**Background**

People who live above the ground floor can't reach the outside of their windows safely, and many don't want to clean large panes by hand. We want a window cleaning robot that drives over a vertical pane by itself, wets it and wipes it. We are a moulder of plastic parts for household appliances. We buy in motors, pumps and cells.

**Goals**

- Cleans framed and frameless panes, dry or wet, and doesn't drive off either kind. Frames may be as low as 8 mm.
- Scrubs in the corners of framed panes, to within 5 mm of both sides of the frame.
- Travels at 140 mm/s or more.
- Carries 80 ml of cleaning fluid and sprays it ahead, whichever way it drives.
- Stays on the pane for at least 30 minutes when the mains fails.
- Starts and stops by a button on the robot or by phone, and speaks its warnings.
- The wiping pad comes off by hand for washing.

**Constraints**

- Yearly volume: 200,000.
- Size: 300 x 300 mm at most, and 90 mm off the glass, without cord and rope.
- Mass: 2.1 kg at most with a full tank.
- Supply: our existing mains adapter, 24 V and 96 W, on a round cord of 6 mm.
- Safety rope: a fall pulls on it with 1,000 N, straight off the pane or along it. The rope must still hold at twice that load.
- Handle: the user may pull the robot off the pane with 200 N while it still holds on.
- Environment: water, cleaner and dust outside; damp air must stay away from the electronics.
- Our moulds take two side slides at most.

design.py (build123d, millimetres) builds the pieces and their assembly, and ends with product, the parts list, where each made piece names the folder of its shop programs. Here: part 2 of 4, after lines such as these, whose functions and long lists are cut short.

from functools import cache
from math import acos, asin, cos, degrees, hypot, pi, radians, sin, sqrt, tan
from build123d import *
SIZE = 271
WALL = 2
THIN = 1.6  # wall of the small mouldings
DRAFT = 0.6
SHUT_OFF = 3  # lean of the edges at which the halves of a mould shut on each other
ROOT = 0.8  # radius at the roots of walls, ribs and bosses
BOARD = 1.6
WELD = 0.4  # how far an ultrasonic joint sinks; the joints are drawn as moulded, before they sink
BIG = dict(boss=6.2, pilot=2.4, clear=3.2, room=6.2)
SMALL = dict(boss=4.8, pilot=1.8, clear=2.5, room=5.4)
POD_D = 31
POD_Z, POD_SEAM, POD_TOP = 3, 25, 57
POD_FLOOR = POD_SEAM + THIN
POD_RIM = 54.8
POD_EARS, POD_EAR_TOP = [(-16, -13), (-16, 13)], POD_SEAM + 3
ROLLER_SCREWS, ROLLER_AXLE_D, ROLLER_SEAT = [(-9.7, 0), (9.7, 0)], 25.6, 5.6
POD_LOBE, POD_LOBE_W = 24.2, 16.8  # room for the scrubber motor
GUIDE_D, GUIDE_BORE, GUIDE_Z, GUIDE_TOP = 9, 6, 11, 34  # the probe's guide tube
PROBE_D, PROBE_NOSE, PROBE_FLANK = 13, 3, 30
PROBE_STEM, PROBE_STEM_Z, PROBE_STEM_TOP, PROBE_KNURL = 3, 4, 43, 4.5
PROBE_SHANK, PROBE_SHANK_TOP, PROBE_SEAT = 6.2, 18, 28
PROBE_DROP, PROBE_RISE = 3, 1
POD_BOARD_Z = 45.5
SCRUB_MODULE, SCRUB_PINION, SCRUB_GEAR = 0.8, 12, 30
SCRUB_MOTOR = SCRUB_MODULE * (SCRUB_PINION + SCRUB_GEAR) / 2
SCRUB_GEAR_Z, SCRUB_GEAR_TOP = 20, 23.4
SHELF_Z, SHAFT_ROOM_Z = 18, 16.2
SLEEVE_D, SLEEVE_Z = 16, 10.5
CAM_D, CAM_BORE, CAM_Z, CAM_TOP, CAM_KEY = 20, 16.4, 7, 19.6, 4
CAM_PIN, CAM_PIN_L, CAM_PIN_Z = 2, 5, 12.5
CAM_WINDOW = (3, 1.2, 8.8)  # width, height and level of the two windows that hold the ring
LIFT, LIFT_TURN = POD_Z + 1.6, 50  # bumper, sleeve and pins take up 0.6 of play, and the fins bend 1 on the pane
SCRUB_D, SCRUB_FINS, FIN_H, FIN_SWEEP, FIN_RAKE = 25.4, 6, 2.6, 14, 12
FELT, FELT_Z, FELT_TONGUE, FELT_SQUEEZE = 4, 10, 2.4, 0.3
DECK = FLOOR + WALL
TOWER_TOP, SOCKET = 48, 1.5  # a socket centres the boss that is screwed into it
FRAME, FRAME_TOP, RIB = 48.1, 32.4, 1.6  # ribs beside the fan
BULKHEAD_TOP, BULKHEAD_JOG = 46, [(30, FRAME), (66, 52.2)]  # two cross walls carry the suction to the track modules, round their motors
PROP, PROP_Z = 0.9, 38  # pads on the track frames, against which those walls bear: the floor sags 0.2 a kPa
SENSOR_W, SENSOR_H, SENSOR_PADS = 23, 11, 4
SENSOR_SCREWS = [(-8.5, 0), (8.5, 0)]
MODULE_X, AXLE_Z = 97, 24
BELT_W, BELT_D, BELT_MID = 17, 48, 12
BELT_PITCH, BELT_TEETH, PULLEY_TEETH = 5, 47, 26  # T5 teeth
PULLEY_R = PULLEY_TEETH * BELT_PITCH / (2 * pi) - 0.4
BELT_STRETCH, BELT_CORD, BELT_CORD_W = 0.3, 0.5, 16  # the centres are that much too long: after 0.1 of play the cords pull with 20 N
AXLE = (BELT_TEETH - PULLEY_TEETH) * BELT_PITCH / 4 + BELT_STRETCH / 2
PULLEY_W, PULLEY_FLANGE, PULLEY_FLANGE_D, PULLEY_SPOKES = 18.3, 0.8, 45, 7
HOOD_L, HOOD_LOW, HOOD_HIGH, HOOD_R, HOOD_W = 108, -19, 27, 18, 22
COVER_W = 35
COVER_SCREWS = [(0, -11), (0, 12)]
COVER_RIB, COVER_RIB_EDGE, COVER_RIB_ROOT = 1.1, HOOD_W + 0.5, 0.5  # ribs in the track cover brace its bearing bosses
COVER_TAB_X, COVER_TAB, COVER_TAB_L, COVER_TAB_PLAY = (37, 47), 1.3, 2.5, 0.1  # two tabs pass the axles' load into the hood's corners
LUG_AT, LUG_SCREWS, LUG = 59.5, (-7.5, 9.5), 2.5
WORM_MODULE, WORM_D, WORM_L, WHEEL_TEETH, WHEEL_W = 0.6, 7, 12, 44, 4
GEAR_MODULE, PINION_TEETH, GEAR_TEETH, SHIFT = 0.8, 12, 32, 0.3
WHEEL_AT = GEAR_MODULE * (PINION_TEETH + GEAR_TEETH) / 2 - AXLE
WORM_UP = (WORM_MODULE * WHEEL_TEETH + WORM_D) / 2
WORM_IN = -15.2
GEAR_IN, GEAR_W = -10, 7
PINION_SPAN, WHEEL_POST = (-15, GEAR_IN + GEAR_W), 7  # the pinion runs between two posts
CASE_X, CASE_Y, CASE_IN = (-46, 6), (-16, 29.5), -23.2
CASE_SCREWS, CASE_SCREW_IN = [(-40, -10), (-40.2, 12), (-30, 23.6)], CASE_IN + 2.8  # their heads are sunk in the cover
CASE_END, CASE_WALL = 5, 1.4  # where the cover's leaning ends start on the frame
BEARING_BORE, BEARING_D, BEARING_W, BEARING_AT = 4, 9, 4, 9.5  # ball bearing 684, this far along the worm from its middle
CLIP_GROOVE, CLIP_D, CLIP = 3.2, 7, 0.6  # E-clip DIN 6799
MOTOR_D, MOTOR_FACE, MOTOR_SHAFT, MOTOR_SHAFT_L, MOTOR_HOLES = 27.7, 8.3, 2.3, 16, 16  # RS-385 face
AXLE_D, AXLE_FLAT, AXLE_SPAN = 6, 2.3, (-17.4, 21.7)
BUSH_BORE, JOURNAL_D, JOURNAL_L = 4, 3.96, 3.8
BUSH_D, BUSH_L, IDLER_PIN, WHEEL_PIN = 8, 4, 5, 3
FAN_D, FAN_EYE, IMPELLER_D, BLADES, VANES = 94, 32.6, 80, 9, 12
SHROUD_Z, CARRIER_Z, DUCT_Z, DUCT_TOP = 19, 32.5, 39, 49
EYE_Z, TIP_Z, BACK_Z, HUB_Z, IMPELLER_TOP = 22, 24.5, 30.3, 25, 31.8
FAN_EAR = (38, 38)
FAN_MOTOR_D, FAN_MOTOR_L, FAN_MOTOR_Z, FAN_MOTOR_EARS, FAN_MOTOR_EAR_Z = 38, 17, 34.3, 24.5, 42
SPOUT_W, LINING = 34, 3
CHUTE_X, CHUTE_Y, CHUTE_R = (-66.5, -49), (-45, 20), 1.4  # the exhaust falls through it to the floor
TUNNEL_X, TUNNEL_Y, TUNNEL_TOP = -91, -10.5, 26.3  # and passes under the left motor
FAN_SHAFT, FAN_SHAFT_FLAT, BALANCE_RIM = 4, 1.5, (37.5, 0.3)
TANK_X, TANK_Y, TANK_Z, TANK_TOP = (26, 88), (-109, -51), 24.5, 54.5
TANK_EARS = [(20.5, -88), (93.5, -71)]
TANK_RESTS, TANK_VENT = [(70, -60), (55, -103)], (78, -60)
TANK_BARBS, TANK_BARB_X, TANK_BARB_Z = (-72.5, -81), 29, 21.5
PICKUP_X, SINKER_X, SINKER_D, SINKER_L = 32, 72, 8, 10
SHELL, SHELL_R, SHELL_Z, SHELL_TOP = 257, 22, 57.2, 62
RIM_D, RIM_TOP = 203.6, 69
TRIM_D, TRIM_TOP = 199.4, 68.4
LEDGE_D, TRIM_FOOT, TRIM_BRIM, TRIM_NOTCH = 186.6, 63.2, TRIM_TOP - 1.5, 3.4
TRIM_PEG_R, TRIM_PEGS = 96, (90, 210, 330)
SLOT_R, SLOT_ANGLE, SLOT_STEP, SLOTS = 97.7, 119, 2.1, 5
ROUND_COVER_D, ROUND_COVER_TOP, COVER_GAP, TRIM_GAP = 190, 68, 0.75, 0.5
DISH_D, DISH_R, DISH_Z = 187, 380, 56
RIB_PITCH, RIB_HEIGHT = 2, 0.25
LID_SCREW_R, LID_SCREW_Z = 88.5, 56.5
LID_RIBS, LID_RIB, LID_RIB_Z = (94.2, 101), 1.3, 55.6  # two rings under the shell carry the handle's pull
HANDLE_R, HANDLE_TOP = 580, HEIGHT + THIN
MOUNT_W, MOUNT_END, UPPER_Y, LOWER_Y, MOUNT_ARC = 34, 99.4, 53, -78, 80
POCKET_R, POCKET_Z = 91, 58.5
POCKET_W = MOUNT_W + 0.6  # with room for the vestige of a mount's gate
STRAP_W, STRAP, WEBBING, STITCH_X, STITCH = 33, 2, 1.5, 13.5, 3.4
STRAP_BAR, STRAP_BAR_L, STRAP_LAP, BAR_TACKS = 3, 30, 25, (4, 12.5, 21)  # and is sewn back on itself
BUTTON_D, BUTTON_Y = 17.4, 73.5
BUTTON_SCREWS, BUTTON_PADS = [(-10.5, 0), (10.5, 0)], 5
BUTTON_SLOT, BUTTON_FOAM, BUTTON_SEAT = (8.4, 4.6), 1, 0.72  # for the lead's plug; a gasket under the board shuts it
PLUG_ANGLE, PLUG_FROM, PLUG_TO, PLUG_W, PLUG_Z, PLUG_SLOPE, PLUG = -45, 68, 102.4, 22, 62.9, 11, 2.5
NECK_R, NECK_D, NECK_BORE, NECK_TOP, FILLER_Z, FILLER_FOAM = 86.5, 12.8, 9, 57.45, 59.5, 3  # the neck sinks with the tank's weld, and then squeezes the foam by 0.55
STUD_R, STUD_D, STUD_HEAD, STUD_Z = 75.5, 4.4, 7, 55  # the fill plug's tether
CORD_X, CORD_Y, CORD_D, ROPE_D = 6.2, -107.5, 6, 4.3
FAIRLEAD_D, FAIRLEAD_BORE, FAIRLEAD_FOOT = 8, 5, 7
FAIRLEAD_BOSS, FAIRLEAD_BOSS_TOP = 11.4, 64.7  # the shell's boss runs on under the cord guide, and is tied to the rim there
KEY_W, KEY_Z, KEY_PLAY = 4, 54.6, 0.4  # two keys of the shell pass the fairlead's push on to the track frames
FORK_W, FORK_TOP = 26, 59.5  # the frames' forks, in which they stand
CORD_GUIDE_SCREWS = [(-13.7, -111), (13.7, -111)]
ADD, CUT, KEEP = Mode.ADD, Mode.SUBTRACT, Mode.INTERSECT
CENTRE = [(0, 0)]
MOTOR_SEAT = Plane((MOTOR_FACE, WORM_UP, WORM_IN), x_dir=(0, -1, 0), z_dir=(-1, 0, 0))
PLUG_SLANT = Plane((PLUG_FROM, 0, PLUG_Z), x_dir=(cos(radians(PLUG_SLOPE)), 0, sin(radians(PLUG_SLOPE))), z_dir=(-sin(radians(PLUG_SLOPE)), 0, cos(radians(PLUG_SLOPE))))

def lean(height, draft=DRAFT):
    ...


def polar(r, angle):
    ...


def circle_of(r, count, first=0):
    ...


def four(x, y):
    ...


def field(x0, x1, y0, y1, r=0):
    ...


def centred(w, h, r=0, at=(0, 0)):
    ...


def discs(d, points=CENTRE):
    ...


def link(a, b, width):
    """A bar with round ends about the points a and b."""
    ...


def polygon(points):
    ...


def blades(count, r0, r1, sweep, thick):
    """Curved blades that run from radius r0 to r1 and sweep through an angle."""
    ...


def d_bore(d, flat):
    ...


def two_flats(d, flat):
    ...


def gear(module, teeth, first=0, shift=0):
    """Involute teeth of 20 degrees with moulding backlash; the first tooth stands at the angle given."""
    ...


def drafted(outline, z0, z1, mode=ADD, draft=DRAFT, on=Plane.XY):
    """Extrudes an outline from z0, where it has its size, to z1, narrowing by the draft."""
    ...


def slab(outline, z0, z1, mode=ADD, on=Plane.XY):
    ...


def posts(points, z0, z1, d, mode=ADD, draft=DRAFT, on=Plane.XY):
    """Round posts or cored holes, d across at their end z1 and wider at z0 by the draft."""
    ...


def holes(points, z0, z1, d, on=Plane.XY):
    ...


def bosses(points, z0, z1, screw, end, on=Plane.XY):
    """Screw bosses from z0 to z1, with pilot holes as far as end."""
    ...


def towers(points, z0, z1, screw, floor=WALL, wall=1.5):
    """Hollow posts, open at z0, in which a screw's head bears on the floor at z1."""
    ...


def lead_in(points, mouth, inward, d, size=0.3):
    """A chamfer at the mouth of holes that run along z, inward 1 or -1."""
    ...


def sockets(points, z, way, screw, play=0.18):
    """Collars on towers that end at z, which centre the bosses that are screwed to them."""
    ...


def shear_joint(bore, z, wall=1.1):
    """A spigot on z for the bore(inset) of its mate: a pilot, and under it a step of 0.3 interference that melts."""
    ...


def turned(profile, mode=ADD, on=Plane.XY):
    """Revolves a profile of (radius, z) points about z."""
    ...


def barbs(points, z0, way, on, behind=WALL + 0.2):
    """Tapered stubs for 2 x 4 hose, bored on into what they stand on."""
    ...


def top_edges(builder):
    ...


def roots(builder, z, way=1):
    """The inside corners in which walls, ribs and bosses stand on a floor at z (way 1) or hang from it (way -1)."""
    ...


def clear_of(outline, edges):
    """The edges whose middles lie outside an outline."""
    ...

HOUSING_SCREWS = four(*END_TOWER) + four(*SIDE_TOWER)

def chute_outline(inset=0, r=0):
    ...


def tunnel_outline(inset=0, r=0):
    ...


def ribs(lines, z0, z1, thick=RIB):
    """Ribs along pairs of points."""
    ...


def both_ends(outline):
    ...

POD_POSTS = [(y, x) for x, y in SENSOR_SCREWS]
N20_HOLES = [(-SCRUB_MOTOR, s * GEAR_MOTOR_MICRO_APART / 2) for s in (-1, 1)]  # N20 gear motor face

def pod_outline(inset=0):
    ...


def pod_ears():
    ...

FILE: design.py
def make_pod_housing():
    with BuildPart() as housing:
        drafted(pod_outline(), POD_SEAM, POD_RIM)
        slab(pod_ears(), POD_SEAM, POD_EAR_TOP)
        drafted(pod_outline(1.7), POD_RIM, POD_FLOOR, CUT)
        drafted(centred(6, 9, at=(-POD_LOBE, 0)), POD_RIM, 47, CUT)  # leads
        posts(CENTRE, POD_SEAM, GUIDE_Z, GUIDE_D - 2 * lean(POD_SEAM - GUIDE_Z))
        posts(CENTRE, POD_FLOOR, GUIDE_TOP, GUIDE_D - 0.6)
        fillet((roots(housing, POD_SEAM, -1) + roots(housing, POD_FLOOR)).filter_by(lambda edge: edge.distance_to((0, 0, POD_SEAM)) < GUIDE_D), ROOT)
        posts(CENTRE, GUIDE_Z, PROBE_SEAT, GUIDE_BORE, CUT)
        posts(CENTRE, GUIDE_TOP, PROBE_SEAT, PROBE_STEM + 0.2, CUT)
        bosses(POD_POSTS, POD_FLOOR, POD_BOARD_Z, SMALL, POD_BOARD_Z - 7)
        posts(POD_POSTS, POD_SEAM, POD_BOARD_Z - 8.5, 2.4, CUT)
        holes(POD_EARS, POD_SEAM, POD_EAR_TOP, BIG["clear"])
        holes(ROLLER_SCREWS, POD_SEAM, POD_FLOOR, SMALL["clear"])
        holes([(-SCRUB_MOTOR, 0)], POD_SEAM, POD_FLOOR, 4.2)
        holes(N20_HOLES, POD_SEAM, POD_FLOOR, 1.8)
    return housing.part


def make_pod_cap():
    """Pressed into the housing; the top shell's skirt passes over it and keeps it there."""
    face, spigot = POD_TOP - 0.3, POD_D - 3.4 + 0.09
    with BuildPart() as cap:
        posts(CENTRE, POD_RIM, POD_TOP, POD_D, draft=0)
        fillet(top_edges(cap), 0.4)
        posts(CENTRE, POD_TOP, face, POD_D - 6, CUT, 30)
        for r in range(2, 8):
            turned([(r - 0.3, face), (r, face - 0.15), (r + 0.3, face)], CUT)
        with BuildPart():
            posts(CENTRE, POD_RIM, POD_RIM - 3, spigot - 0.06)
            holes(CENTRE, POD_RIM, POD_RIM - 3, spigot - 2.4)
            slab(field(-POD_D, 0, -7.5, 7.5), POD_RIM - 3, POD_RIM, CUT)
    return cap.part


def make_pod_skirt():
    lobe = lambda inset: discs(POD_D - 2 * inset) + link((-SCRUB_MOTOR, 0), (0, 0), 16.6 - 2 * inset)
    with BuildPart() as skirt:
        drafted(lobe(0), POD_SEAM, SHELF_Z)
        posts(CENTRE, SHELF_Z, POD_Z, POD_D - 2 * lean(POD_SEAM - SHELF_Z) - 2 * lean(SHELF_Z - POD_Z, 0.8), draft=0.8)
        slab(pod_ears(), POD_SEAM - WALL, POD_SEAM)
        drafted(lobe(1.7), POD_SEAM, SCRUB_GEAR_Z - 0.2, CUT)
        posts(CENTRE, POD_Z, SHELF_Z, POD_D - 4.3, CUT, 1)
        holes(CENTRE, SHELF_Z, SCRUB_GEAR_Z, CAM_D + 0.8)
        ribs(zip(circle_of(CAM_D / 2 + 1.6, 6, 30), circle_of(POD_D / 2 - 1.5, 6, 30)), SHELF_Z, FELT_Z + FELT, 1.2)  # seat of the felt
        posts([(-SCRUB_MOTOR, 0)], SCRUB_GEAR_Z, SHAFT_ROOM_Z, 3.5, CUT, 1)
        holes(POD_EARS, POD_SEAM - WALL, POD_SEAM, BIG["clear"])
    return skirt.part


def make_roller_stem():
    """A cup that is screwed up against the pod's floor; the roller runs on its wall and rests on its lip."""
    r, floor = ROLLER_AXLE_D / 2, POD_Z + THIN
    top = r - lean(POD_SEAM - ROLLER_SEAT)
    with BuildPart() as stem:
        turned([(7, POD_Z), (12.3, POD_Z), (12.35, ROLLER_SEAT - 1.2), (r + 0.8, ROLLER_SEAT - 1.2), (r + 0.8, ROLLER_SEAT), (r, ROLLER_SEAT),
                (top, POD_SEAM), (top - 1.4, POD_SEAM), (r - 1.85, floor), (7, floor)])
        slab(field(r + 0.1, POD_D, -r, r), POD_Z, ROLLER_SEAT, CUT)  # a flat on the lip keeps the gate's stub off the roller
        bosses(ROLLER_SCREWS, floor, POD_SEAM, SMALL, POD_SEAM - 12)
    return stem.part


def make_corner_roller():
    r, bore, seat, top = POD_D / 2, ROLLER_AXLE_D / 2 + 0.15, ROLLER_SEAT + 0.1, POD_SEAM - 0.3
    with BuildPart() as roller:
        turned([(bore + 0.9, POD_Z), (r - 0.22, POD_Z), (r, top), (bore - lean(top - seat), top), (bore, seat), (bore + 0.85, seat)])
    return roller.part


def make_probe_tip():
    """A round nose with flanks of 30 degrees to the pane, on which it climbs back onto the pane after it has dropped."""
    r, rim, slope = PROBE_D / 2, GUIDE_Z - PROBE_RISE, radians(PROBE_FLANK)
    with BuildPart() as tip:
        for inset, mode in ((0, ADD), (1.5, CUT)):
            nose, side = PROBE_NOSE - inset, r - inset - 0.05
            flank = (nose * sin(slope), PROBE_NOSE - nose * cos(slope))
            with BuildSketch(Plane.XZ):
                with BuildLine():
                    RadiusArc((0, inset), flank, -nose)
                    Polyline(flank, (side, flank[1] + (side - flank[0]) * tan(slope)), (r - inset, rim - 1), (0, rim - 1), (0, inset))
                make_face()
            revolve(axis=Axis.Z, mode=mode)
        turned([(0, 1), (1.8, 1), (PROBE_SHANK / 2, 2), (PROBE_SHANK / 2 - lean(PROBE_SHANK_TOP - 2), PROBE_SHANK_TOP), (0, PROBE_SHANK_TOP)])
        with BuildPart():  # two ribs stop against the guide tube
            turned([(0, 1), (3, 2), (5.2, 3.6), (5.4, r), (5.3, rim - 1), (4.2, rim - 1), (4.2, rim), (0, rim)])
            drafted(centred(PROBE_D, 1.3), 0, rim, KEEP)
        posts(CENTRE, PROBE_SHANK_TOP, PROBE_STEM_Z + PROBE_KNURL, PROBE_STEM + 0.02, CUT)
        holes(CENTRE, PROBE_SHANK_TOP, PROBE_STEM_Z, PROBE_STEM - 0.08)  # seat for the stem's knurl
    return tip.part


COLLAR_Z, COLLAR_D, COLLAR = GUIDE_TOP + PROBE_DROP, 5, 1.2


def make_probe_stem():
    r, low, high = PROBE_STEM / 2, COLLAR_Z, COLLAR_Z + COLLAR
    with BuildPart() as stem:
        turned([(0, PROBE_STEM_Z), (r - 0.3, PROBE_STEM_Z), (r, PROBE_STEM_Z + 0.3), (r, low), (COLLAR_D / 2, low), (COLLAR_D / 2, high),
                (r, high), (r, PROBE_STEM_TOP - 0.3), (r - 0.3, PROBE_STEM_TOP), (0, PROBE_STEM_TOP)])
        fillet(stem.edges().filter_by(GeomType.CIRCLE).filter_by(lambda edge: edge.radius > r + 0.1), 0.3)
    return stem.part


CAM_PINS = [Plane((0, 0, CAM_PIN_Z), z_dir=(*polar(1, a - LIFT_TURN / 2), 0)) for a in (0, 180)]
CAM_PIN_R = CAM_D / 2 - 0.2 - CAM_PIN_L


def make_scrubber_sleeve(drilled=True):
    with BuildPart() as sleeve:
        slab(gear(SCRUB_MODULE, SCRUB_GEAR, 180 + 180 / SCRUB_GEAR, -SHIFT), SCRUB_GEAR_Z, SCRUB_GEAR_TOP)
        posts(CENTRE, SCRUB_GEAR_Z, SLEEVE_Z, SLEEVE_D - 2 * lean(SCRUB_GEAR_Z - SLEEVE_Z))
        posts(CENTRE, SCRUB_GEAR_TOP, POD_SEAM - 0.1, 13, draft=0)
        posts(CENTRE, POD_SEAM, SLEEVE_Z, GUIDE_D, CUT)
        lead_in(CENTRE, POD_SEAM, -1, GUIDE_D + 0.3, ROOT)  # clears the root of the guide tube
        for pin in CAM_PINS if drilled else []:
            holes(CENTRE, 3.5, SLEEVE_D, CAM_PIN - 0.05, pin)
    return sleeve.part


def make_scrubber_pinion():
    with BuildPart() as pinion:
        slab(gear(SCRUB_MODULE, SCRUB_PINION, 0, SHIFT) - d_bore(3.06, 1.03), SCRUB_GEAR_Z, SCRUB_GEAR_TOP)
    return pinion.part


def cam_slot():
    """The slanted slot that a pin of the sleeve runs in, seen along x."""
    reach = (CAM_D / 2 - 0.8) * sin(radians(LIFT_TURN / 2))
    return link((-reach, CAM_PIN_Z), (reach, CAM_PIN_Z + LIFT), CAM_PIN + 0.55)


def cam_window():
    return centred(*CAM_WINDOW[:2], at=(0, CAM_WINDOW[2]))


CAM_SLOT_PLANES = [Plane.YZ, Plane((0, 0, 0), x_dir=(0, -1, 0), z_dir=(-1, 0, 0))]


def make_scrubber_cam():
    with BuildPart() as cam:
        posts(CENTRE, CAM_TOP, CAM_Z, CAM_D - 2 * lean(CAM_TOP - CAM_Z))
        posts(CENTRE, CAM_TOP, CAM_Z, CAM_BORE, CUT)
        for side in CAM_SLOT_PLANES:
            slab(cam_slot() + cam_window(), 5, CAM_D, CUT, side)
        slab(centred(CAM_KEY, 2 * CAM_D), CAM_Z, CAM_Z + 2, CUT)  # keyways for the ring
    return cam.part


def make_scrubber_ring():
    """TPE of 65 Shore A. Its fins trail, and are its spring: bent by 1 they press with about 2 N. Lowered, its rim stands out of the skirt to be pulled off."""
    bore, spigot, (width, height, level) = PROBE_D + 0.8, CAM_BORE / 2 - 0.05, CAM_WINDOW
    fins = blades(SCRUB_FINS, bore / 2 + 0.8, SCRUB_D / 2 - 0.8, FIN_SWEEP, 1)
    nubs = polygon([(s * r, level + s * z) for s in (1, -1) for r, z in ((spigot, 0.05 - height / 2), (spigot + 0.5, -0.1), (spigot + 0.5, 0.1), (spigot, height / 2 - 0.05))])
    with BuildPart() as ring:
        posts(CENTRE, POD_Z + FIN_H, CAM_Z, SCRUB_D, draft=0)
        for fin in fins.faces():
            loft([Location((0, 0, POD_Z), (0, 0, -FIN_RAKE)) * fin, Pos(0, 0, POD_Z + FIN_H) * fin], ruled=True)
        posts(CENTRE, CAM_Z, SLEEVE_Z - 0.6, 2 * spigot, draft=0)
        slab(centred(CAM_KEY - 0.1, CAM_D - 0.6), CAM_Z, CAM_Z + 1.8)
        slab(nubs, 0.1 - width / 2, width / 2 - 0.1, on=Plane.XZ)  # ramped both ways, they snap into the cam
        holes(CENTRE, POD_Z, SLEEVE_Z, bore)
    return ring.part


def make_drag_ring():
    """Wool felt SAE F-1. Three tongues press on the cam with 3.5 N in all, and hold it back with 10 N mm."""
    tip = CAM_D / 2 - lean(CAM_TOP - FELT_Z - FELT / 2) - FELT_SQUEEZE
    tongues = [Rot(0, 0, 90 + 120 * k) * field(tip, CAM_D / 2 + 2.5, -FELT_TONGUE / 2, FELT_TONGUE / 2, 0.5) for k in range(3)]
    with BuildPart() as ring:
        slab(discs(POD_D - 4.2) - discs(CAM_D + 2.4) + tongues, 0, FELT)
    return ring.part


def make_sensor_board():
    with BuildPart() as board:
        slab(centred(SENSOR_W, SENSOR_H, 1.5) - discs(2.4, SENSOR_SCREWS), 0, BOARD)
    return board.part


# ---------------------------------------------------------------- track module

DRIVE, IDLER, WHEEL = [(-AXLE, 0)], [(AXLE, 0)], [(WHEEL_AT, 0)]
PULLEY_OUT = AXLE_SPAN[1]
PULLEY_IN = WALL + 0.2
BUSH_SEATS = (AXLE_SPAN[0] - 0.2 - BUSH_L, AXLE_SPAN[1] + 0.2)
BUSH_SEAT_D = BUSH_D - 0.08  # the axle's shoulders keep the bushes in

BEARING_X = (WHEEL_AT - BEARING_AT - BEARING_W, WHEEL_AT - BEARING_AT)


def hood_outline(inset=0, low=HOOD_LOW):
    with BuildSketch() as outline:
        add(field(inset - HOOD_L / 2, HOOD_L / 2 - inset, low + inset, HOOD_HIGH - inset))
        fillet(outline.vertices().group_by(Axis.Y)[-1], HOOD_R - inset)
    return outline.sketch


def case_outline(inset=0):
    return field(CASE_X[0] + inset, CASE_X[1] + 20, CASE_Y[0] + inset, CASE_Y[1] - inset, 6 - inset)


def beyond_case(mode, gap=0):
    drafted(field(CASE_END + gap, HOOD_L, -HOOD_L, HOOD_L), 0, CASE_IN, mode, SHUT_OFF)


def fork_outline():
    """The fork reaches up between the shell's two rings, and its mouth leads the shell's key in."""
    gap, seat, top = KEY_W / 2 + KEY_PLAY, CASE_Y[1], FORK_TOP - AXLE_Z
    half = [(FORK_W / 2, HOOD_HIGH - 0.5), (gap + 3, top), (gap + 0.6, top), (gap, top - 0.6), (gap, seat)]
    with BuildSketch() as outline:
        add(polygon(half + [(-x, y) for x, y in half[::-1]]))
        fillet(outline.vertices().sort_by_distance((0, seat, 0))[:2], ROOT)
    return outline.sketch


def make_track_frame():
    seat = DECK - AXLE_Z
    both_sides = lambda outline: Sketch([outline.face(), outline.face().mirror(Plane.YZ)])
    with BuildPart() as frame:
        drafted(hood_outline(), WALL, HOOD_W)
        drafted(hood_outline(WALL - lean(HOOD_W), -AXLE_Z), HOOD_W, WALL, CUT)
        slab(hood_outline(), 0, WALL)
        towers(COVER_SCREWS, 0, HOOD_W - 2, BIG)
        fillet(roots(frame, WALL), ROOT)
        slab((case_outline() & field(-HOOD_L, MOTOR_FACE + 1.3, -HOOD_L, HOOD_L)) - hood_outline(1)
             + both_sides(field(HOOD_L / 2 - 1, LUG_AT + 5.5, seat, seat + LUG + 3)), 0, WALL)
        slab(fork_outline(), 0, WALL)
        # bosses for the gear cover's screws, and for the two pins, which the covers shut in
        bosses(CASE_SCREWS, 0, CASE_SCREW_IN + WALL, BIG, 0.6)
        posts(WHEEL, 0, PINION_SPAN[1] + 0.2, WHEEL_POST)
        posts(IDLER, 0, -5.5, 8.6)
        fillet(roots(frame, 0, -1), ROOT)
        # four slotted lugs
        for z0, z, start in zip((0, WALL), LUG_SCREWS, (5.5, 6.5)):
            end = z + 4.5 * z / abs(z)
            drafted(both_sides(field(LUG_AT - start, LUG_AT + 5.5, seat, seat + LUG)), z0, end, draft=0.5)
            for x in (-LUG_AT, LUG_AT):
                slab(polygon([(x - 1.6, z), (x + 1.6, z), (x + 1.7, end), (x - 1.7, end)]) + discs(3.2, [(x, z)]), -seat + 1, -seat - LUG - 1, CUT, Plane.XZ)
        slab(Sketch([centred(2.4, 8, 0.5, (x, PROP_Z - AXLE_Z)).face() for x in (-FRAME, BULKHEAD_JOG[1][1])]) & hood_outline(0.2), 0, -PROP)
        lug_tops = (roots(frame, 0, -1) + roots(frame, WALL)).filter_by(Axis.X).filter_by_position(Axis.Y, seat + LUG - 0.1, seat + LUG + 0.1)
        fillet(lug_tops, ROOT)
        # motor wall with its flat seat
        drafted(field(CASE_X[1], MOTOR_FACE + 0.3, *CASE_Y), 0, CASE_IN)
        fillet(roots(frame, 0, -1).filter_by(Axis.Y).filter_by_position(Axis.X, CASE_X[1] - 0.1, MOTOR_FACE + 0.4), ROOT)
        with BuildPart():  # two tapered lips meet the ends of the gear cover's walls
            drafted(field(0, CASE_X[1] + 1, *CASE_Y), 0, CASE_IN)
            drafted(field(-1, HOOD_L, CASE_Y[0] + CASE_WALL, CASE_Y[1] - CASE_WALL), CASE_IN, 0, CUT)
            beyond_case(KEEP, 0.1)
        holes(CENTRE, 0, -1, MOTOR_D + 0.5, MOTOR_SEAT)
        holes(CENTRE, -1, 3, 10.1, MOTOR_SEAT)
        holes([(-MOTOR_HOLES / 2, 0), (MOTOR_HOLES / 2, 0)], -1, 3, 2.8, MOTOR_SEAT)
        sockets(COVER_SCREWS, HOOD_W - 2, 1, BIG)
        drafted(centred(2.2, 4.6, 0.5, (sum(BEARING_X) / 2, WORM_UP)), 0, WORM_IN + BEARING_D / 2 + 0.02)  # keeps the worm's bearing in its saddle
        holes(WHEEL, GEAR_IN, 0.8, WHEEL_PIN + 0.05)
        holes(IDLER, WALL, -4, IDLER_PIN + 0.05)
        lead_in(IDLER, WALL, -1, IDLER_PIN)
        holes(DRIVE, 0, WALL, 11.2)
    return frame.part


def cover_rib(a, b, back, mode):
    """A drafted rib with rounded roots, which hangs from the track cover's back between the points a and b."""
    run, root = Vector(*b) - Vector(*a), COVER_RIB / 2
    half = [(root - lean(back - COVER_RIB_EDGE, 0.5), COVER_RIB_EDGE), (root, back), (WALL, back), (WALL, COVER_W)]
    with BuildSketch(mode=Mode.PRIVATE) as section:
        add(polygon(half + [(-x, z) for x, z in half[::-1]]))
        fillet(section.vertices().sort_by_distance((0, back, 0))[:2], COVER_RIB_ROOT)
    slab(section.sketch, 0, run.length, mode, Plane(Vector(*a), x_dir=(-run.Y, run.X, 0), z_dir=run))


def cover_tab(side, back):
    """A pad in one of the track cover's upper corners runs on into the hood as a tab with a lead-in."""
    wall, tip = HOOD_R - 1.5, HOOD_W - COVER_TAB_L
    face = HOOD_R - WALL + lean(HOOD_W) - COVER_TAB_PLAY
    inner = face - COVER_TAB
    with BuildPart(mode=Mode.PRIVATE) as tab:
        turned([(inner - lean(back - tip), back), (wall - 1.2, back), (wall, back - 2), (wall, HOOD_W), (face, HOOD_W),
                (face - lean(COVER_TAB_L), tip + 0.7), (face - 0.5, tip), (inner, tip)], on=Plane((side * (HOOD_L / 2 - HOOD_R), HOOD_HIGH - HOOD_R, 0)))
        drafted(field(side * COVER_TAB_X[0], side * COVER_TAB_X[1], HOOD_HIGH - HOOD_R, HOOD_HIGH), back, tip, KEEP)
    add(tab.part)


def make_track_cover():
    back = COVER_W - 1.8
    braces = [(axle, screw) for axle in DRIVE + IDLER for screw in COVER_SCREWS] + [COVER_SCREWS]
    braces += [((s * AXLE, 0), (s * sum(COVER_TAB_X) / 2, HOOD_HIGH - WALL)) for s in (1, -1)]
    with BuildPart() as cover:
        drafted(hood_outline(lean(HOOD_W), HOOD_LOW), HOOD_W, COVER_W, draft=2)
        fillet(top_edges(cover), 5)
        with BuildPart(mode=CUT) as room:
            drafted(hood_outline(2, HOOD_LOW), HOOD_W, back, draft=2)
            fillet(top_edges(room), 3.2)
            for a, b in braces:
                cover_rib(a, b, back, CUT)
        for side in (1, -1):
            cover_tab(side, back)
        bosses(COVER_SCREWS, back + 0.5, HOOD_W - 2, BIG, back)
        posts(DRIVE, back, BUSH_SEATS[1], BUSH_D + 3.2)
        holes(DRIVE, BUSH_SEATS[1], BUSH_SEATS[1] + BUSH_L, BUSH_SEAT_D)
        posts(DRIVE, BUSH_SEATS[1] + BUSH_L, back, BUSH_D - 1.2, CUT)
        posts(IDLER, back, BUSH_SEATS[1], IDLER_PIN + 3)
        posts(IDLER, BUSH_SEATS[1], 26.2, IDLER_PIN + 0.03, CUT)
        posts(IDLER, 26.2, back, IDLER_PIN - 1, CUT)
        lead_in(DRIVE, BUSH_SEATS[1], 1, BUSH_SEAT_D)
        lead_in(IDLER, BUSH_SEATS[1], 1, IDLER_PIN + 0.1)
    return cover.part


def make_gear_cover():
    inside = CASE_IN + WALL
    with BuildPart() as cover:
        drafted(case_outline(), 0, CASE_IN)
        drafted(case_outline(CASE_WALL), 0, inside, CUT)
        beyond_case(CUT)  # the motor wall closes this side
        posts(DRIVE, inside, BUSH_SEATS[0] + BUSH_L, BUSH_D + 3.2)
        holes(DRIVE, 0, BUSH_SEATS[0], BUSH_SEAT_D)
        posts(WHEEL, inside, PINION_SPAN[0] - 0.2, WHEEL_POST)
        holes(WHEEL, 0, inside - 0.3, WHEEL_PIN + 0.05)
        lead_in(DRIVE, BUSH_SEATS[0] + BUSH_L, -1, BUSH_SEAT_D)
        lead_in(WHEEL, PINION_SPAN[0] - 0.2, -1, WHEEL_PIN)
        towers(CASE_SCREWS, CASE_IN, CASE_SCREW_IN + WALL, BIG, wall=1.7)
        sockets(CASE_SCREWS, CASE_SCREW_IN + WALL, 1, BIG)
        with BuildPart():  # saddle for the worm's bearing; its two lips take the thrust
            slab(field(BEARING_X[0] - 1.5, BEARING_X[1] + 1.5, WORM_UP - 3.3, WORM_UP + BEARING_D / 2 + THIN), inside, WORM_IN + 1.5)
            for d, lip in ((BEARING_D + 0.02, 0.03), (CLIP_D + 0.8, 2)):
                slab(link((WORM_UP, WORM_IN), (WORM_UP, 0), d), BEARING_X[0] - lip, BEARING_X[1] + lip, CUT, Plane.YZ)
    return cover.part


WORM_LEAD = pi * WORM_MODULE
WORM_ROOT, WORM_TIP = WORM_D / 2 - 1.25 * WORM_MODULE, WORM_D / 2 + WORM_MODULE
WORM_BORE, WORM_NECK_D, WORM_NECK, WORM_HUB, WORM_SCREW_D = MOTOR_SHAFT + 0.02, 5.2, 3, 5, 2.5
WORM_SCREW = Plane((WORM_TIP, 0, -(WORM_L + WORM_HUB) / 2 - WORM_NECK), z_dir=(1, 0, 0))  # M2.5 set screw
WORM_FLAT = 0.4  # width of the groove's bottom
WORM_HELIX = WORM_LEAD / (pi * WORM_D)  # tangent of the lead angle, 4.9 degrees
WORM_BORE_L, WORM_PILOT, WORM_PILOT_L = 14, 2.15, 15
CLIP_AT = BEARING_AT + BEARING_W
WORM_END = CLIP_AT + CLIP + 1.1


def make_worm():
    deep, hub = WORM_TIP + 0.2 - WORM_ROOT, -WORM_L / 2 - WORM_NECK
    back, seat = hub - WORM_HUB, BEARING_BORE / 2
    wide = WORM_FLAT / 2 + deep * tan(radians(20))
    groove = polygon([(WORM_ROOT, -WORM_FLAT / 2), (WORM_ROOT + deep, -wide), (WORM_ROOT + deep, wide), (WORM_ROOT, WORM_FLAT / 2)])
    turn = sweep(Plane.XZ * groove, Helix(WORM_LEAD, WORM_LEAD, WORM_ROOT), is_frenet=True)
    with BuildPart() as worm:
        posts(CENTRE, -WORM_L / 2, WORM_L / 2, 2 * WORM_TIP, draft=0)
        for k in range(-4, 4):
            add(Pos(0, 0, k * WORM_LEAD) * turn, mode=CUT)
        posts(CENTRE, -WORM_L / 2, hub, WORM_NECK_D, draft=0)
        posts(CENTRE, hub, back, 2 * WORM_TIP, draft=0)
        # nose for the bearing and its clip
        turned([(0, WORM_L / 2), (WORM_NECK_D / 2, WORM_L / 2), (WORM_NECK_D / 2, BEARING_AT), (seat, BEARING_AT), (seat, CLIP_AT), (CLIP_GROOVE / 2, CLIP_AT),
                (CLIP_GROOVE / 2, CLIP_AT + CLIP + 0.05), (seat, CLIP_AT + CLIP + 0.05), (seat, WORM_END - 0.3), (seat - 0.3, WORM_END), (0, WORM_END)])
        holes(CENTRE, back, back + WORM_BORE_L, WORM_BORE)
        turned([(0, back), (WORM_PILOT / 2, back), (WORM_PILOT / 2, back + WORM_PILOT_L), (0, back + WORM_PILOT_L + 0.3 * WORM_PILOT)], CUT)
        lead_in(CENTRE, back, 1, WORM_BORE)
        holes(CENTRE, 0, -WORM_TIP, WORM_SCREW_D, WORM_SCREW)
    return worm.part


IDLER_BORE = IDLER_PIN + 0.1
PINION_BUSH_D, PINION_BUSH_BORE = 5, WHEEL_PIN + 0.04  # one is pressed into each end of the pinion, over a mandrel that sizes its bore
PINION_BORE = PINION_BUSH_D - 0.015  # as tight as a bush to r7 in a seat to H7
WHEEL_HUB, WHEEL_HUB_L, WHEEL_BORE = 15.4, 2, WHEEL_POST + 0.6


def make_track_pinion(ground=True):
    """Hardened, it runs with two bushes on a hardened pin. Its teeth bear 40 MPa at the rated torque and 96 at the peak; their inner ends key the worm wheel."""
    with BuildPart() as pinion:
        slab(gear(GEAR_MODULE, PINION_TEETH, 180, SHIFT) - discs(PINION_BORE if ground else PINION_BORE - 0.15), *PINION_SPAN)
    return pinion.part


def make_worm_wheel(finished=True):
    """Moulded over the pinion. Right-hand helical teeth at the worm's lead angle; the case is packed with PTFE grease for plastics."""
    twist = degrees(WHEEL_W * WORM_HELIX / (WORM_MODULE * WHEEL_TEETH / 2))
    low, web, high = WORM_IN - WHEEL_W / 2, WORM_IN + 0.5, WORM_IN + WHEEL_W / 2
    with BuildPart() as wheel:
        if finished:
            loft([Pos(0, 0, WORM_IN + s * WHEEL_W / 2) * gear(WORM_MODULE, WHEEL_TEETH, 90 + s * twist / 2) for s in (-1, 1)], ruled=True)
        else:
            posts(CENTRE, low, high, WORM_MODULE * (WHEEL_TEETH + 2))
        posts(CENTRE, high, web, 21, CUT, 2)
        posts(CENTRE, web, high + WHEEL_HUB_L, WHEEL_HUB, draft=2)
        slab(gear(GEAR_MODULE, PINION_TEETH, 180, SHIFT), *PINION_SPAN, CUT)
        posts(CENTRE, low, PINION_SPAN[0], WHEEL_BORE, CUT, 2)
    return wheel.part


def make_output_gear():
    with BuildPart() as wheel:
        slab(gear(GEAR_MODULE, GEAR_TEETH, 180 / GEAR_TEETH, -SHIFT) - two_flats(AXLE_D + 0.06, AXLE_FLAT + 0.06), 0, GEAR_W)
    return wheel.part


def make_drive_axle():
    r, j, reach, (a, b) = AXLE_D / 2, JOURNAL_D / 2, JOURNAL_L, AXLE_SPAN
    with BuildPart() as axle:
        turned([(0, a - reach), (j - 0.3, a - reach), (j, a - reach + 0.3), (j, a), (r - 0.3, a), (r, a + 0.3), (r, b - 0.3), (r - 0.3, b),
                (j, b), (j, b + reach - 0.3), (j - 0.3, b + reach), (0, b + reach)])
        slab(both_ends(field(-r, r, AXLE_FLAT, AXLE_D)), GEAR_IN, b, CUT)
    return axle.part


def pulley_outline(less=0):
    step, points = 360 / PULLEY_TEETH, []
    for k in range(PULLEY_TEETH):
        for along, deep in ((-1.55, 0), (-1.05, 1.4), (1.05, 1.4), (1.55, 0)):
            points.append(polar(PULLEY_R - deep - less, k * step + degrees((along + less * along / abs(along)) / PULLEY_R)))
    return polygon(points)


PULLEY_RIM = PULLEY_R - 3.6
PULLEY_GATE = (7.2, 0)  # on a spoke, clear of the bosses against which the hubs run


def pulley(hub, bore, draft):
    """A spoked T5 pulley; one flange lies on z = 0, and the other is welded into its rim."""
    inside = discs(2 * PULLEY_RIM) - discs(11.2)
    windows = discs(2 * PULLEY_RIM - 0.2) - discs(11.4) - [Rot(0, 0, 360 * k / PULLEY_SPOKES) * field(0, PULLEY_R, -0.9, 0.9) for k in range(PULLEY_SPOKES)]
    with BuildPart() as wheel:
        posts(CENTRE, 0, PULLEY_FLANGE, PULLEY_FLANGE_D, draft=0)
        loft([Pos(0, 0, PULLEY_FLANGE) * pulley_outline(), Pos(0, 0, PULLEY_W) * pulley_outline(lean(PULLEY_W - PULLEY_FLANGE))], ruled=True)
        drafted(inside, PULLEY_W, PULLEY_W - 2, CUT, 1.5)  # seat of the flange
        drafted(windows, PULLEY_W - 2, 0, CUT, 1)
        posts(CENTRE, PULLEY_W, hub, 10.5, draft=1)
        drafted(bore, hub, 0, CUT, draft)
    return wheel.part


def make_pulley_flange():
    with BuildPart() as flange:
        slab(discs(PULLEY_FLANGE_D) - discs(2 * PULLEY_RIM - 2.2), -PULLEY_FLANGE - WELD, -WELD)
        shear_joint(lambda inset: discs(2 * (PULLEY_RIM - inset)), -WELD)
    return flange.part


def drive_bore(stock=0):
    return two_flats(AXLE_D + 0.03 - 2 * stock, AXLE_FLAT + 0.015 - stock)


def make_drive_pulley(broached=True):
    """Its bore is broached straight, and drives on both flats over its whole length: 8 MPa at the rated torque, 20 at the peak."""
    hub = PULLEY_OUT - GEAR_IN - GEAR_W - 0.2
    with BuildPart() as wheel:
        add(pulley(hub, drive_bore(), 0) if broached else pulley(hub, drive_bore(0.08), DRAFT))
        posts(CENTRE, hub, hub - 1.2, 2 * AXLE_FLAT - 0.2, CUT, 45)  # lead-in
    return wheel.part


def make_idler_pulley(drilled=True):
    return pulley(PULLEY_OUT - PULLEY_IN, discs(IDLER_BORE if drilled else IDLER_BORE - 0.3), 0 if drilled else DRAFT)


def on_belt(s, r):
    """The point s along the pitch line from the drive pulley's far side, at radius r from the pulleys' centres."""
    pitch_r = PULLEY_R + 0.4
    bend = pi * pitch_r
    turns, s = divmod(s + bend / 2, bend + 2 * AXLE)
    x, y = polar(r, 90 + degrees(min(s, bend) / pitch_r))
    x += max(s - bend, 0) - AXLE
    return (-x, -y) if turns % 2 else (x, y)


def belt_outline(r, corners):
    """Corners (along, deep) at each tooth of the stretched belt."""
    pitch = BELT_PITCH + 2 * BELT_STRETCH / BELT_TEETH
    return polygon([on_belt(k * pitch + s, r - deep) for k in range(BELT_TEETH) for s, deep in corners])


BELT_TOOTH = [(-1.32, 0), (-0.88, 1.2), (0.88, 1.2), (1.32, 0)]


def make_belt_cord():
    """The tension cord is wound side by side along the pitch line, from the belt's inner edge on, and is drawn as one band"""
    lands = BELT_TOOTH[::3]
    with BuildPart() as band:
        slab(belt_outline(PULLEY_R + 0.3 + BELT_CORD, lands) - belt_outline(PULLEY_R + 0.3, lands), -BELT_W / 2, BELT_CORD_W - BELT_W / 2)
    return band.part


def make_belt():
    # It is cured as a ring, and drawn as it lies on its pulleys
    tread = [(-1.9, 1), (-1.7, 0), (1.7, 0), (1.9, 1)]
    with BuildPart() as belt:
        slab(belt_outline(BELT_D / 2, tread) - belt_outline(PULLEY_R + 0.02, BELT_TOOTH), -BELT_W / 2, BELT_W / 2)
        add(make_belt_cord(), mode=CUT)
    return belt.part


# ---------------------------------------------------------------- fan

FAN_MOTOR_SCREWS = circle_of(FAN_MOTOR_EARS, 3, 90)


def fan_ear_bars(grow=0):
    return Sketch([link(at, (0.8 * at[0], 0.8 * at[1]), 7.4 + 2 * grow).face() for at in four(*FAN_EAR)])


def fan_ears():
    return fan_ear_bars() - discs(FAN_D - 2)


def make_fan_gasket():
    with BuildPart() as gasket:
        slab(discs(FAN_D - 4) - discs(72), 0, 4.5)  # the shroud squeezes it by a third
    return gasket.part


def make_fan_shroud():
    r, eye, floor = FAN_D / 2, FAN_EYE / 2 - 0.7, SHROUD_Z + 1.8
    with BuildPart() as shroud:
        turned([(eye - 0.4, SHROUD_Z), (r - 0.15, SHROUD_Z), (r, CARRIER_Z), (r - 1.8, CARRIER_Z), (r - 1.95, floor), (eye + 0.05, floor),
                (eye, EYE_Z + 1.5), (eye - 1.4, EYE_Z + 1.5), (eye - 1.35, SHROUD_Z + 1)])
        fillet(roots(shroud, floor), ROOT)
        slab(fan_ears(), CARRIER_Z - WALL, CARRIER_Z)
        holes(four(*FAN_EAR), SHROUD_Z, CARRIER_Z, BIG["clear"])
    return shroud.part


def impeller_cone(thick=1.3):
    """Upper face of the impeller's cover, from eye to tip."""
    return [(FAN_EYE / 2, EYE_Z + thick), (IMPELLER_D / 2, TIP_Z + thick)]


def make_impeller():
    """Pressed on the motor's shaft with its cover, and balanced there to G6.3 by nibbling the rims of both."""
    fins = lambda thick: blades(BLADES, FAN_EYE / 2 + 1, IMPELLER_D / 2 - 1, 62, thick)
    rim_r, rim = BALANCE_RIM
    with BuildPart() as impeller:
        drafted(fins(1.4), BACK_Z, EYE_Z, draft=1)
        turned([(FAN_EYE / 2, EYE_Z), *impeller_cone(1.3 + WELD), (IMPELLER_D / 2, EYE_Z)], CUT)
        with BuildPart():  # an energy director along each blade's edge
            slab(fins(0.4), EYE_Z, BACK_Z - 1)
            turned([(FAN_EYE / 2, EYE_Z), *impeller_cone(), (IMPELLER_D / 2, EYE_Z)], CUT)
        turned([(0, HUB_Z), (3.8, HUB_Z), (4.2, BACK_Z - 1), (6, BACK_Z), (IMPELLER_D / 2 + 2, BACK_Z), (IMPELLER_D / 2 + 2, IMPELLER_TOP + rim),
                (rim_r + rim, IMPELLER_TOP + rim), (rim_r, IMPELLER_TOP), (6 + rim, IMPELLER_TOP), (6, IMPELLER_TOP + rim), (2.6, IMPELLER_TOP + rim),
                (2.6, IMPELLER_TOP), (0, IMPELLER_TOP)])
        fillet(clear_of(discs(FAN_EYE / 2), roots(impeller, BACK_Z, -1)), ROOT)
        posts(CENTRE, EYE_Z, CARRIER_Z, IMPELLER_D, KEEP, 0)
        slab(d_bore(FAN_SHAFT - 0.03, FAN_SHAFT_FLAT), HUB_Z, IMPELLER_TOP, CUT)
        lead_in(CENTRE, IMPELLER_TOP, -1, FAN_SHAFT - 0.03, 0.2)
    return impeller.part


def make_impeller_cover():
    eye, tip = impeller_cone()
    with BuildPart() as cover:
        turned([(eye[0], EYE_Z), (tip[0], TIP_Z), tip, eye])
        turned([(tip[0] - 0.3, TIP_Z), (tip[0] + 0.6, TIP_Z), (tip[0] + 0.6, tip[1] + 1.2), (tip[0] - 0.3, tip[1] + 1.2)])  # centres it on the blades' tips
    return cover.part


def make_fan_carrier():
    r = FAN_D / 2
    with BuildPart() as carrier:
        seat = FAN_MOTOR_EARS - SMALL["boss"] / 2 - 1.2  # a ring that ties the motor's bosses
        turned([(6, CARRIER_Z), (r - 5.6, CARRIER_Z), (r - 5.68, DUCT_Z), (r - 7.2, DUCT_Z), (r - 7.26, FAN_MOTOR_Z), (seat + 1.5, FAN_MOTOR_Z),
                (seat + 1.44, DUCT_Z), (seat + 0.06, DUCT_Z), (seat, FAN_MOTOR_Z), (6, FAN_MOTOR_Z)])
        fillet(roots(carrier, FAN_MOTOR_Z), ROOT)
        turned([(r - 1.8, CARRIER_Z), (r, CARRIER_Z), (r - 0.08, DUCT_Z), (r - 1.72, DUCT_Z)])
        drafted(blades(VANES, r - 6.4, r - 1, -14, 1.3), CARRIER_Z, DUCT_Z, draft=1)
        with BuildPart():  # floor and cheeks of the spout, as far as the chute
            drafted(field(CHUTE_X[1], -r + 6, -SPOUT_W / 2 - 0.7, SPOUT_W / 2 + 0.7), CARRIER_Z, DUCT_Z)
            drafted(field(-SIZE, 0, THIN - SPOUT_W / 2, SPOUT_W / 2 - THIN), DUCT_Z, FAN_MOTOR_Z, CUT)
            holes(CENTRE, CARRIER_Z, DUCT_Z, FAN_D - 1)
        bosses(FAN_MOTOR_SCREWS, FAN_MOTOR_Z, FAN_MOTOR_EAR_Z, SMALL, FAN_MOTOR_Z)
        posts(four(*FAN_EAR), CARRIER_Z, DUCT_Z, 7, draft=1)
        drafted(Sketch([link((0.94 * x, 0.94 * y), (0.865 * x, 0.865 * y), 1.4).face() for x, y in four(*FAN_EAR)]), CARRIER_Z, DUCT_Z)
        posts(four(*FAN_EAR), DUCT_Z, CARRIER_Z, BIG["clear"], CUT, 1)
    return carrier.part


def duct_outline():
    return discs(FAN_D) + field(CHUTE_X[1] - 1, 0, -SPOUT_W / 2, SPOUT_W / 2)


def under_spout(mode):
    """The chute is open toward the fan, wider at its foot. A rib of the chassis and the carrier's cheeks shut that opening."""
    half = SPOUT_W / 2 + lean(DUCT_Z - DECK, SHUT_OFF)
    drafted(field(CHUTE_X[1] - 4, -30, -half, half), DECK, DUCT_Z, mode, SHUT_OFF)


def make_exhaust_duct():
    """Leads the damp air from the fan down to the floor and out under the body, apart from the boards and the cell."""
    roof, spout = DUCT_TOP - THIN, SPOUT_W / 2 - THIN + lean(DUCT_Z - DECK)
    with BuildPart() as duct:
        drafted(duct_outline(), DUCT_Z, DUCT_TOP)
        slab(fan_ears(), DUCT_Z, DUCT_Z + WALL)
        drafted(chute_outline(), DECK, DUCT_TOP)
        drafted(tunnel_outline(), DECK, TUNNEL_TOP)
        drafted(discs(FAN_D - 2 * THIN), DUCT_Z, roof, CUT)
        drafted(chute_outline(THIN) + field(CHUTE_X[1] - 4, -30, -spout, spout), DECK, roof, CUT)
        drafted(tunnel_outline(THIN), DECK, TUNNEL_TOP - THIN, CUT)
        corners = [(v.X, v.Y, DECK) for v in chute_outline(THIN).vertices() + tunnel_outline(THIN).vertices()]
        uprights = duct.edges().filter_by(lambda edge: abs(edge.tangent_at().Z) > 0.9)
        fillet(uprights.filter_by(lambda edge: min(map(edge.distance_to, corners)) < 0.01), CHUTE_R)
        fillet(roots(duct, roof, -1), ROOT)
        fillet(roots(duct, TUNNEL_TOP - THIN, -1), ROOT)
        under_spout(CUT)
        holes(CENTRE, DUCT_Z, DUCT_TOP, FAN_MOTOR_D + 0.6)
        holes(four(*FAN_EAR), DUCT_Z, DUCT_TOP, BIG["clear"])
    return duct.part


def make_duct_lining():
    with BuildPart() as lining:
        slab(field(CHUTE_X[0] + 2.8, CHUTE_X[1] - 7, CHUTE_Y[0] + 2.8, CHUTE_Y[1] - 2.8, 1), 0, LINING)
    return lining.part


# ---------------------------------------------------------------- tank

NECK = [polar(NECK_R, PLUG_ANGLE)]
TANK_FLOOR = TANK_Z + THIN
TANK_SEAM = TANK_FLOOR + WELD
SINKER_Z = TANK_FLOOR + SINKER_D / 2


def tank_outline(inset=0):
    return field(TANK_X[0] + inset, TANK_X[1] - inset, TANK_Y[0] + inset, TANK_Y[1] - inset, 7 - inset)


def make_tank():
    with BuildPart() as tank:
        drafted(tank_outline(), TANK_SEAM, TANK_TOP)
        fillet(top_edges(tank), 1.5)
        posts(NECK, TANK_TOP - 1, NECK_TOP, NECK_D - 0.1)
        drafted(tank_outline(THIN), TANK_SEAM, TANK_TOP - THIN, CUT)
        posts(NECK, TANK_TOP - THIN, NECK_TOP, NECK_BORE + 0.2, CUT)
        holes([TANK_VENT], TANK_TOP - THIN, TANK_TOP, 3)  # for the valve that lets air in
    return tank.part


def make_tank_floor():
    middle = sum(TANK_X) / 2
    with BuildPart() as floor:
        slab(tank_outline() + [link((x, y), (middle, y), 7.6) for x, y in TANK_EARS], TANK_Z, TANK_FLOOR)
        shear_joint(lambda inset: tank_outline(THIN + inset), TANK_FLOOR)
        holes(TANK_EARS, TANK_Z, TANK_FLOOR, BIG["clear"])
        # two elbows: inside for the pickup hoses, underneath for the pumps
        drafted(Sketch([field(TANK_BARB_X, PICKUP_X + 2, y - 2.2, y + 2.2).face() for y in TANK_BARBS]), TANK_Z, TANK_BARB_Z - 2.1)
        barbs([(y, TANK_BARB_Z) for y in TANK_BARBS], TANK_BARB_X, -1, Plane.YZ, PICKUP_X + 0.7 - TANK_BARB_X)
        barbs([(PICKUP_X, y) for y in TANK_BARBS], TANK_FLOOR, 1, Plane.XY, TANK_FLOOR - TANK_BARB_Z)
    return floor.part


def make_filler_gasket():
    with BuildPart() as gasket:
        slab(discs(NECK_D + 1) - discs(NECK_BORE - 0.6), 0, FILLER_FOAM)
    return gasket.part


def plug_outline(grow=0):
    return field(PLUG_FROM - grow, PLUG_TO + 20, -PLUG_W / 2 - grow, PLUG_W / 2 + grow, 8 + grow) & discs(2 * (PLUG_TO + grow))


def plug_layer(outline, low, high, mode, angle=PLUG_ANGLE):
    """The part of an upright outline that lies between two heights over the fill plug's slanted face."""
    with BuildPart(mode=Mode.PRIVATE) as layer:
        drafted(outline, 72, 54)
        slab(centred(SIZE, SIZE), low, high, KEEP, PLUG_SLANT)
    add(Rot(0, 0, angle) * layer.part, mode=mode)


def make_fill_plug():
    stem, head, flap = STUD_D / 2 + 0.05, STUD_HEAD / 2, PLUG_Z + 0.5
    with BuildPart() as plug:
        plug_layer(plug_outline(), -PLUG, 0, ADD, 0)
        plug_layer(field(PLUG_FROM + 1.5, PLUG_TO + 20, 1.5 - PLUG_W / 2, PLUG_W / 2 - 1.5, 6.5) & discs(2 * PLUG_TO - 2), -0.3, 1, CUT, 0)  # leaves a border
        posts([(NECK_R, 0)], flap + 1.8, FILLER_Z + 1.3, NECK_BORE + 0.4, draft=0)
        posts([(NECK_R, 0)], FILLER_Z + 1.3, FILLER_Z + 0.5, NECK_BORE - 0.5, draft=29)
        holes([(NECK_R, 0)], FILLER_Z, flap, NECK_BORE - 2.4)
        # tether: its stem shuts its hole, and slides 3 before the head catches, by when the stopper is out
        turned([(0, STUD_Z), (stem - 0.3, STUD_Z), (head, STUD_Z + 1.2), (head, STUD_Z + 1.9), (stem, STUD_Z + 1.9), (stem, flap - 0.5), (0, flap - 0.5)], on=Plane((STUD_R, 0, 0)))
        for r, d in ((STUD_R, 5.6), (89.6, 14.4)):
            at = [((r - PLUG_FROM) / cos(radians(PLUG_SLOPE)), 0)]
            slab(discs(d, at) - discs(d - 1.4, at), -0.4, 0, on=PLUG_SLANT)
    return plug.part


# ---------------------------------------------------------------- top shell, round cover and handle

LID_SCREWS = circle_of(LID_SCREW_R, 6)
LID_SEAT = LID_SCREW_Z + 1.8

CORD_HOLE, ROPE_HOLE = [(-CORD_X, CORD_Y)], [(CORD_X, CORD_Y)]
SLOT_ANGLES = [SLOT_ANGLE + SLOT_STEP * (k - (SLOTS - 1) / 2) for k in range(SLOTS)]


def make_top_shell():
    under, inner, outer = SHELL_TOP - WALL, TRIM_D / 2 + TRIM_GAP, RIM_D / 2
    with BuildPart() as shell:
        drafted(centred(SHELL, SHELL, SHELL_R), SHELL_Z, SHELL_TOP, draft=2)
        fillet(top_edges(shell), 2.4)
        with BuildPart(mode=CUT) as room:
            drafted(centred(SHELL - 2 * WALL, SHELL - 2 * WALL, SHELL_R - WALL), SHELL_Z, under, draft=2)
            fillet(top_edges(room), 0.8)
        turned([(inner, SHELL_TOP), (outer, SHELL_TOP), (outer - 0.15, RIM_TOP), (inner + 0.15, RIM_TOP)])
        fillet(shell.faces().sort_by(Axis.Z)[-1].edges(), 0.5)
        plug_layer(plug_outline(0.4), -PLUG, 8, CUT)
        slab(discs(LEDGE_D) - [link(at, (1.1 * at[0], 1.1 * at[1]), 8.4) for at in LID_SCREWS], under, SHELL_TOP, CUT)
        for r in LID_RIBS:
            turned([(r - LID_RIB / 2, under), (r + LID_RIB / 2, under), (r + LID_RIB / 2 - 0.05, LID_RIB_Z), (r - LID_RIB / 2 + 0.05, LID_RIB_Z)])
        spokes = [circle_of(r, len(LID_SCREWS)) for r in (LID_SCREW_R + 3.4, LID_RIBS[1] - 0.5)]
        drafted(Sketch([link(a, b, THIN).face() for a, b in zip(*spokes)]), under, LID_SCREW_Z + 0.3)
        drafted(both_ends(field(*LID_RIBS, -KEY_W / 2, KEY_W / 2)), under, KEY_Z)
        posts(ROPE_HOLE, under, LID_SCREW_Z, FAIRLEAD_BOSS)
        with BuildPart():  # the boss's top clears the cord guide's post
            drafted(link(ROPE_HOLE[0], (CORD_X, -inner), FAIRLEAD_BOSS) - discs(inner + outer), SHELL_TOP, FAIRLEAD_BOSS_TOP)
            posts(CORD_GUIDE_SCREWS, FAIRLEAD_BOSS_TOP, SHELL_TOP, SMALL["room"] + 0.4, CUT)
        towers(LID_SCREWS + CORD_GUIDE_SCREWS, SHELL_TOP, LID_SCREW_Z, SMALL, LID_SEAT - LID_SCREW_Z, 1.3)
        bosses(HOUSING_SCREWS, under, TOWER_TOP, BIG, under + 0.4)
        holes(CORD_HOLE, LID_SCREW_Z, SHELL_TOP, CORD_D + 0.8)
        posts(ROPE_HOLE, FAIRLEAD_BOSS_TOP, LID_SCREW_Z, FAIRLEAD_D + 0.05, CUT)
        slab(link(polar(98.2, SLOT_ANGLES[0]), polar(98.2, SLOT_ANGLES[-1]), 2.4), under, SHELL_TOP, CUT)  # lets the speaker out
        for angle in TRIM_PEGS:  # radial slots centre the ring, however it shrinks
            slab(link(polar(TRIM_PEG_R - 0.6, angle), polar(TRIM_PEG_R + 0.6, angle), 2.2), under, SHELL_TOP, CUT)
    return shell.part


def sound_slots(grow=0):
    return Sketch([link(polar(SLOT_R - 0.6, a), polar(SLOT_R + 0.5, a), 1.6 + 2 * grow).face() for a in SLOT_ANGLES])


def make_trim_ring():
    foot, inner, outer = LEDGE_D / 2 + 0.1, ROUND_COVER_D / 2 + COVER_GAP, TRIM_D / 2
    with BuildPart() as ring:
        turned([(foot, SHELL_TOP), (inner + 1.4, SHELL_TOP), (inner + 1.5, TRIM_TOP - 2.5), (outer, TRIM_BRIM), (outer, TRIM_TOP), (outer - 0.6, TRIM_TOP),
                (inner + 1.2, TRIM_TOP - 1.1), (inner + 0.08, TRIM_TOP - 0.9), (inner, TRIM_FOOT), (foot, TRIM_FOOT)])
        posts([polar(TRIM_PEG_R, angle) for angle in TRIM_PEGS], SHELL_TOP, SHELL_TOP - WALL, 2, draft=0)
        plug_layer(plug_outline(0.4), -TRIM_NOTCH, 8, CUT)
        drafted(sound_slots(), TRIM_TOP, TRIM_BRIM, CUT)  # each half of the mould cores the slots as far as the brim's underside
        drafted(sound_slots(lean(TRIM_BRIM - SHELL_TOP) - lean(TRIM_TOP - TRIM_BRIM)), SHELL_TOP, TRIM_BRIM, CUT)
    return ring.part


def dish_height(r):
    return DISH_Z + DISH_R - sqrt(DISH_R ** 2 - r ** 2)


def ribbed_dish():
    """The room over the dish, whose fine ribs run diagonally."""
    steps = int(DISH_D / RIB_PITCH) + 3
    ribs = [(k * RIB_PITCH / 2, dish_height(k * RIB_PITCH / 2) + RIB_HEIGHT * (k % 2)) for k in range(-steps, steps + 1)]
    profile = Plane.XZ * polygon(ribs + [(ribs[-1][0], 90), (ribs[0][0], 90)])
    pivot = Axis((0, 0, DISH_Z + DISH_R), (1, 0, 0))
    with BuildPart(mode=Mode.PRIVATE) as room:
        revolve(profile.rotate(pivot, -16), pivot, 32)
        posts(CENTRE, 50, 80, DISH_D, KEEP, 0)
    return Rot(0, 0, 45) * room.part


def mount_outline(end):
    """The plan of a handle mount: 1 for the upper, -1 for the lower."""
    band = field(-MOUNT_W / 2, MOUNT_W / 2, 40 * end, 110 * end) & discs(2 * MOUNT_END)
    arc = discs(2 * MOUNT_ARC, [(0, (UPPER_Y if end > 0 else LOWER_Y) - MOUNT_ARC)])
    return band - arc if end > 0 else band & arc


def pocket_outline(end, grow):
    start = UPPER_Y - 2.2 if end > 0 else LOWER_Y + 0.4
    return field(-POCKET_W / 2 - grow, POCKET_W / 2 + grow, start - end * (grow - 0.3), 110 * end) & discs(2 * (POCKET_R + grow - 0.3))


def under_handle(depth):
    """All that lies more than depth under the top of the handle's arch."""
    with BuildPart(mode=Mode.PRIVATE) as below:
        slab(discs(2 * (HANDLE_R - depth), [(0, HANDLE_TOP - HANDLE_R)]) & field(-120, 120, 40, 90), -MOUNT_W, MOUNT_W, on=Plane.YZ)
    return below.part


def button_slot(grow=0):
    return centred(BUTTON_SLOT[0] + 2 * grow, BUTTON_SLOT[1] + 2 * grow, 1 + grow / 2, (0, BUTTON_Y + BUTTON_PADS))


def make_button_gasket():
    with BuildPart() as gasket:
        slab(button_slot(2) - button_slot(), 0, BUTTON_FOAM)
    return gasket.part


BAR_DEPTH = THIN + STRAP + WEBBING + STRAP_BAR / 2
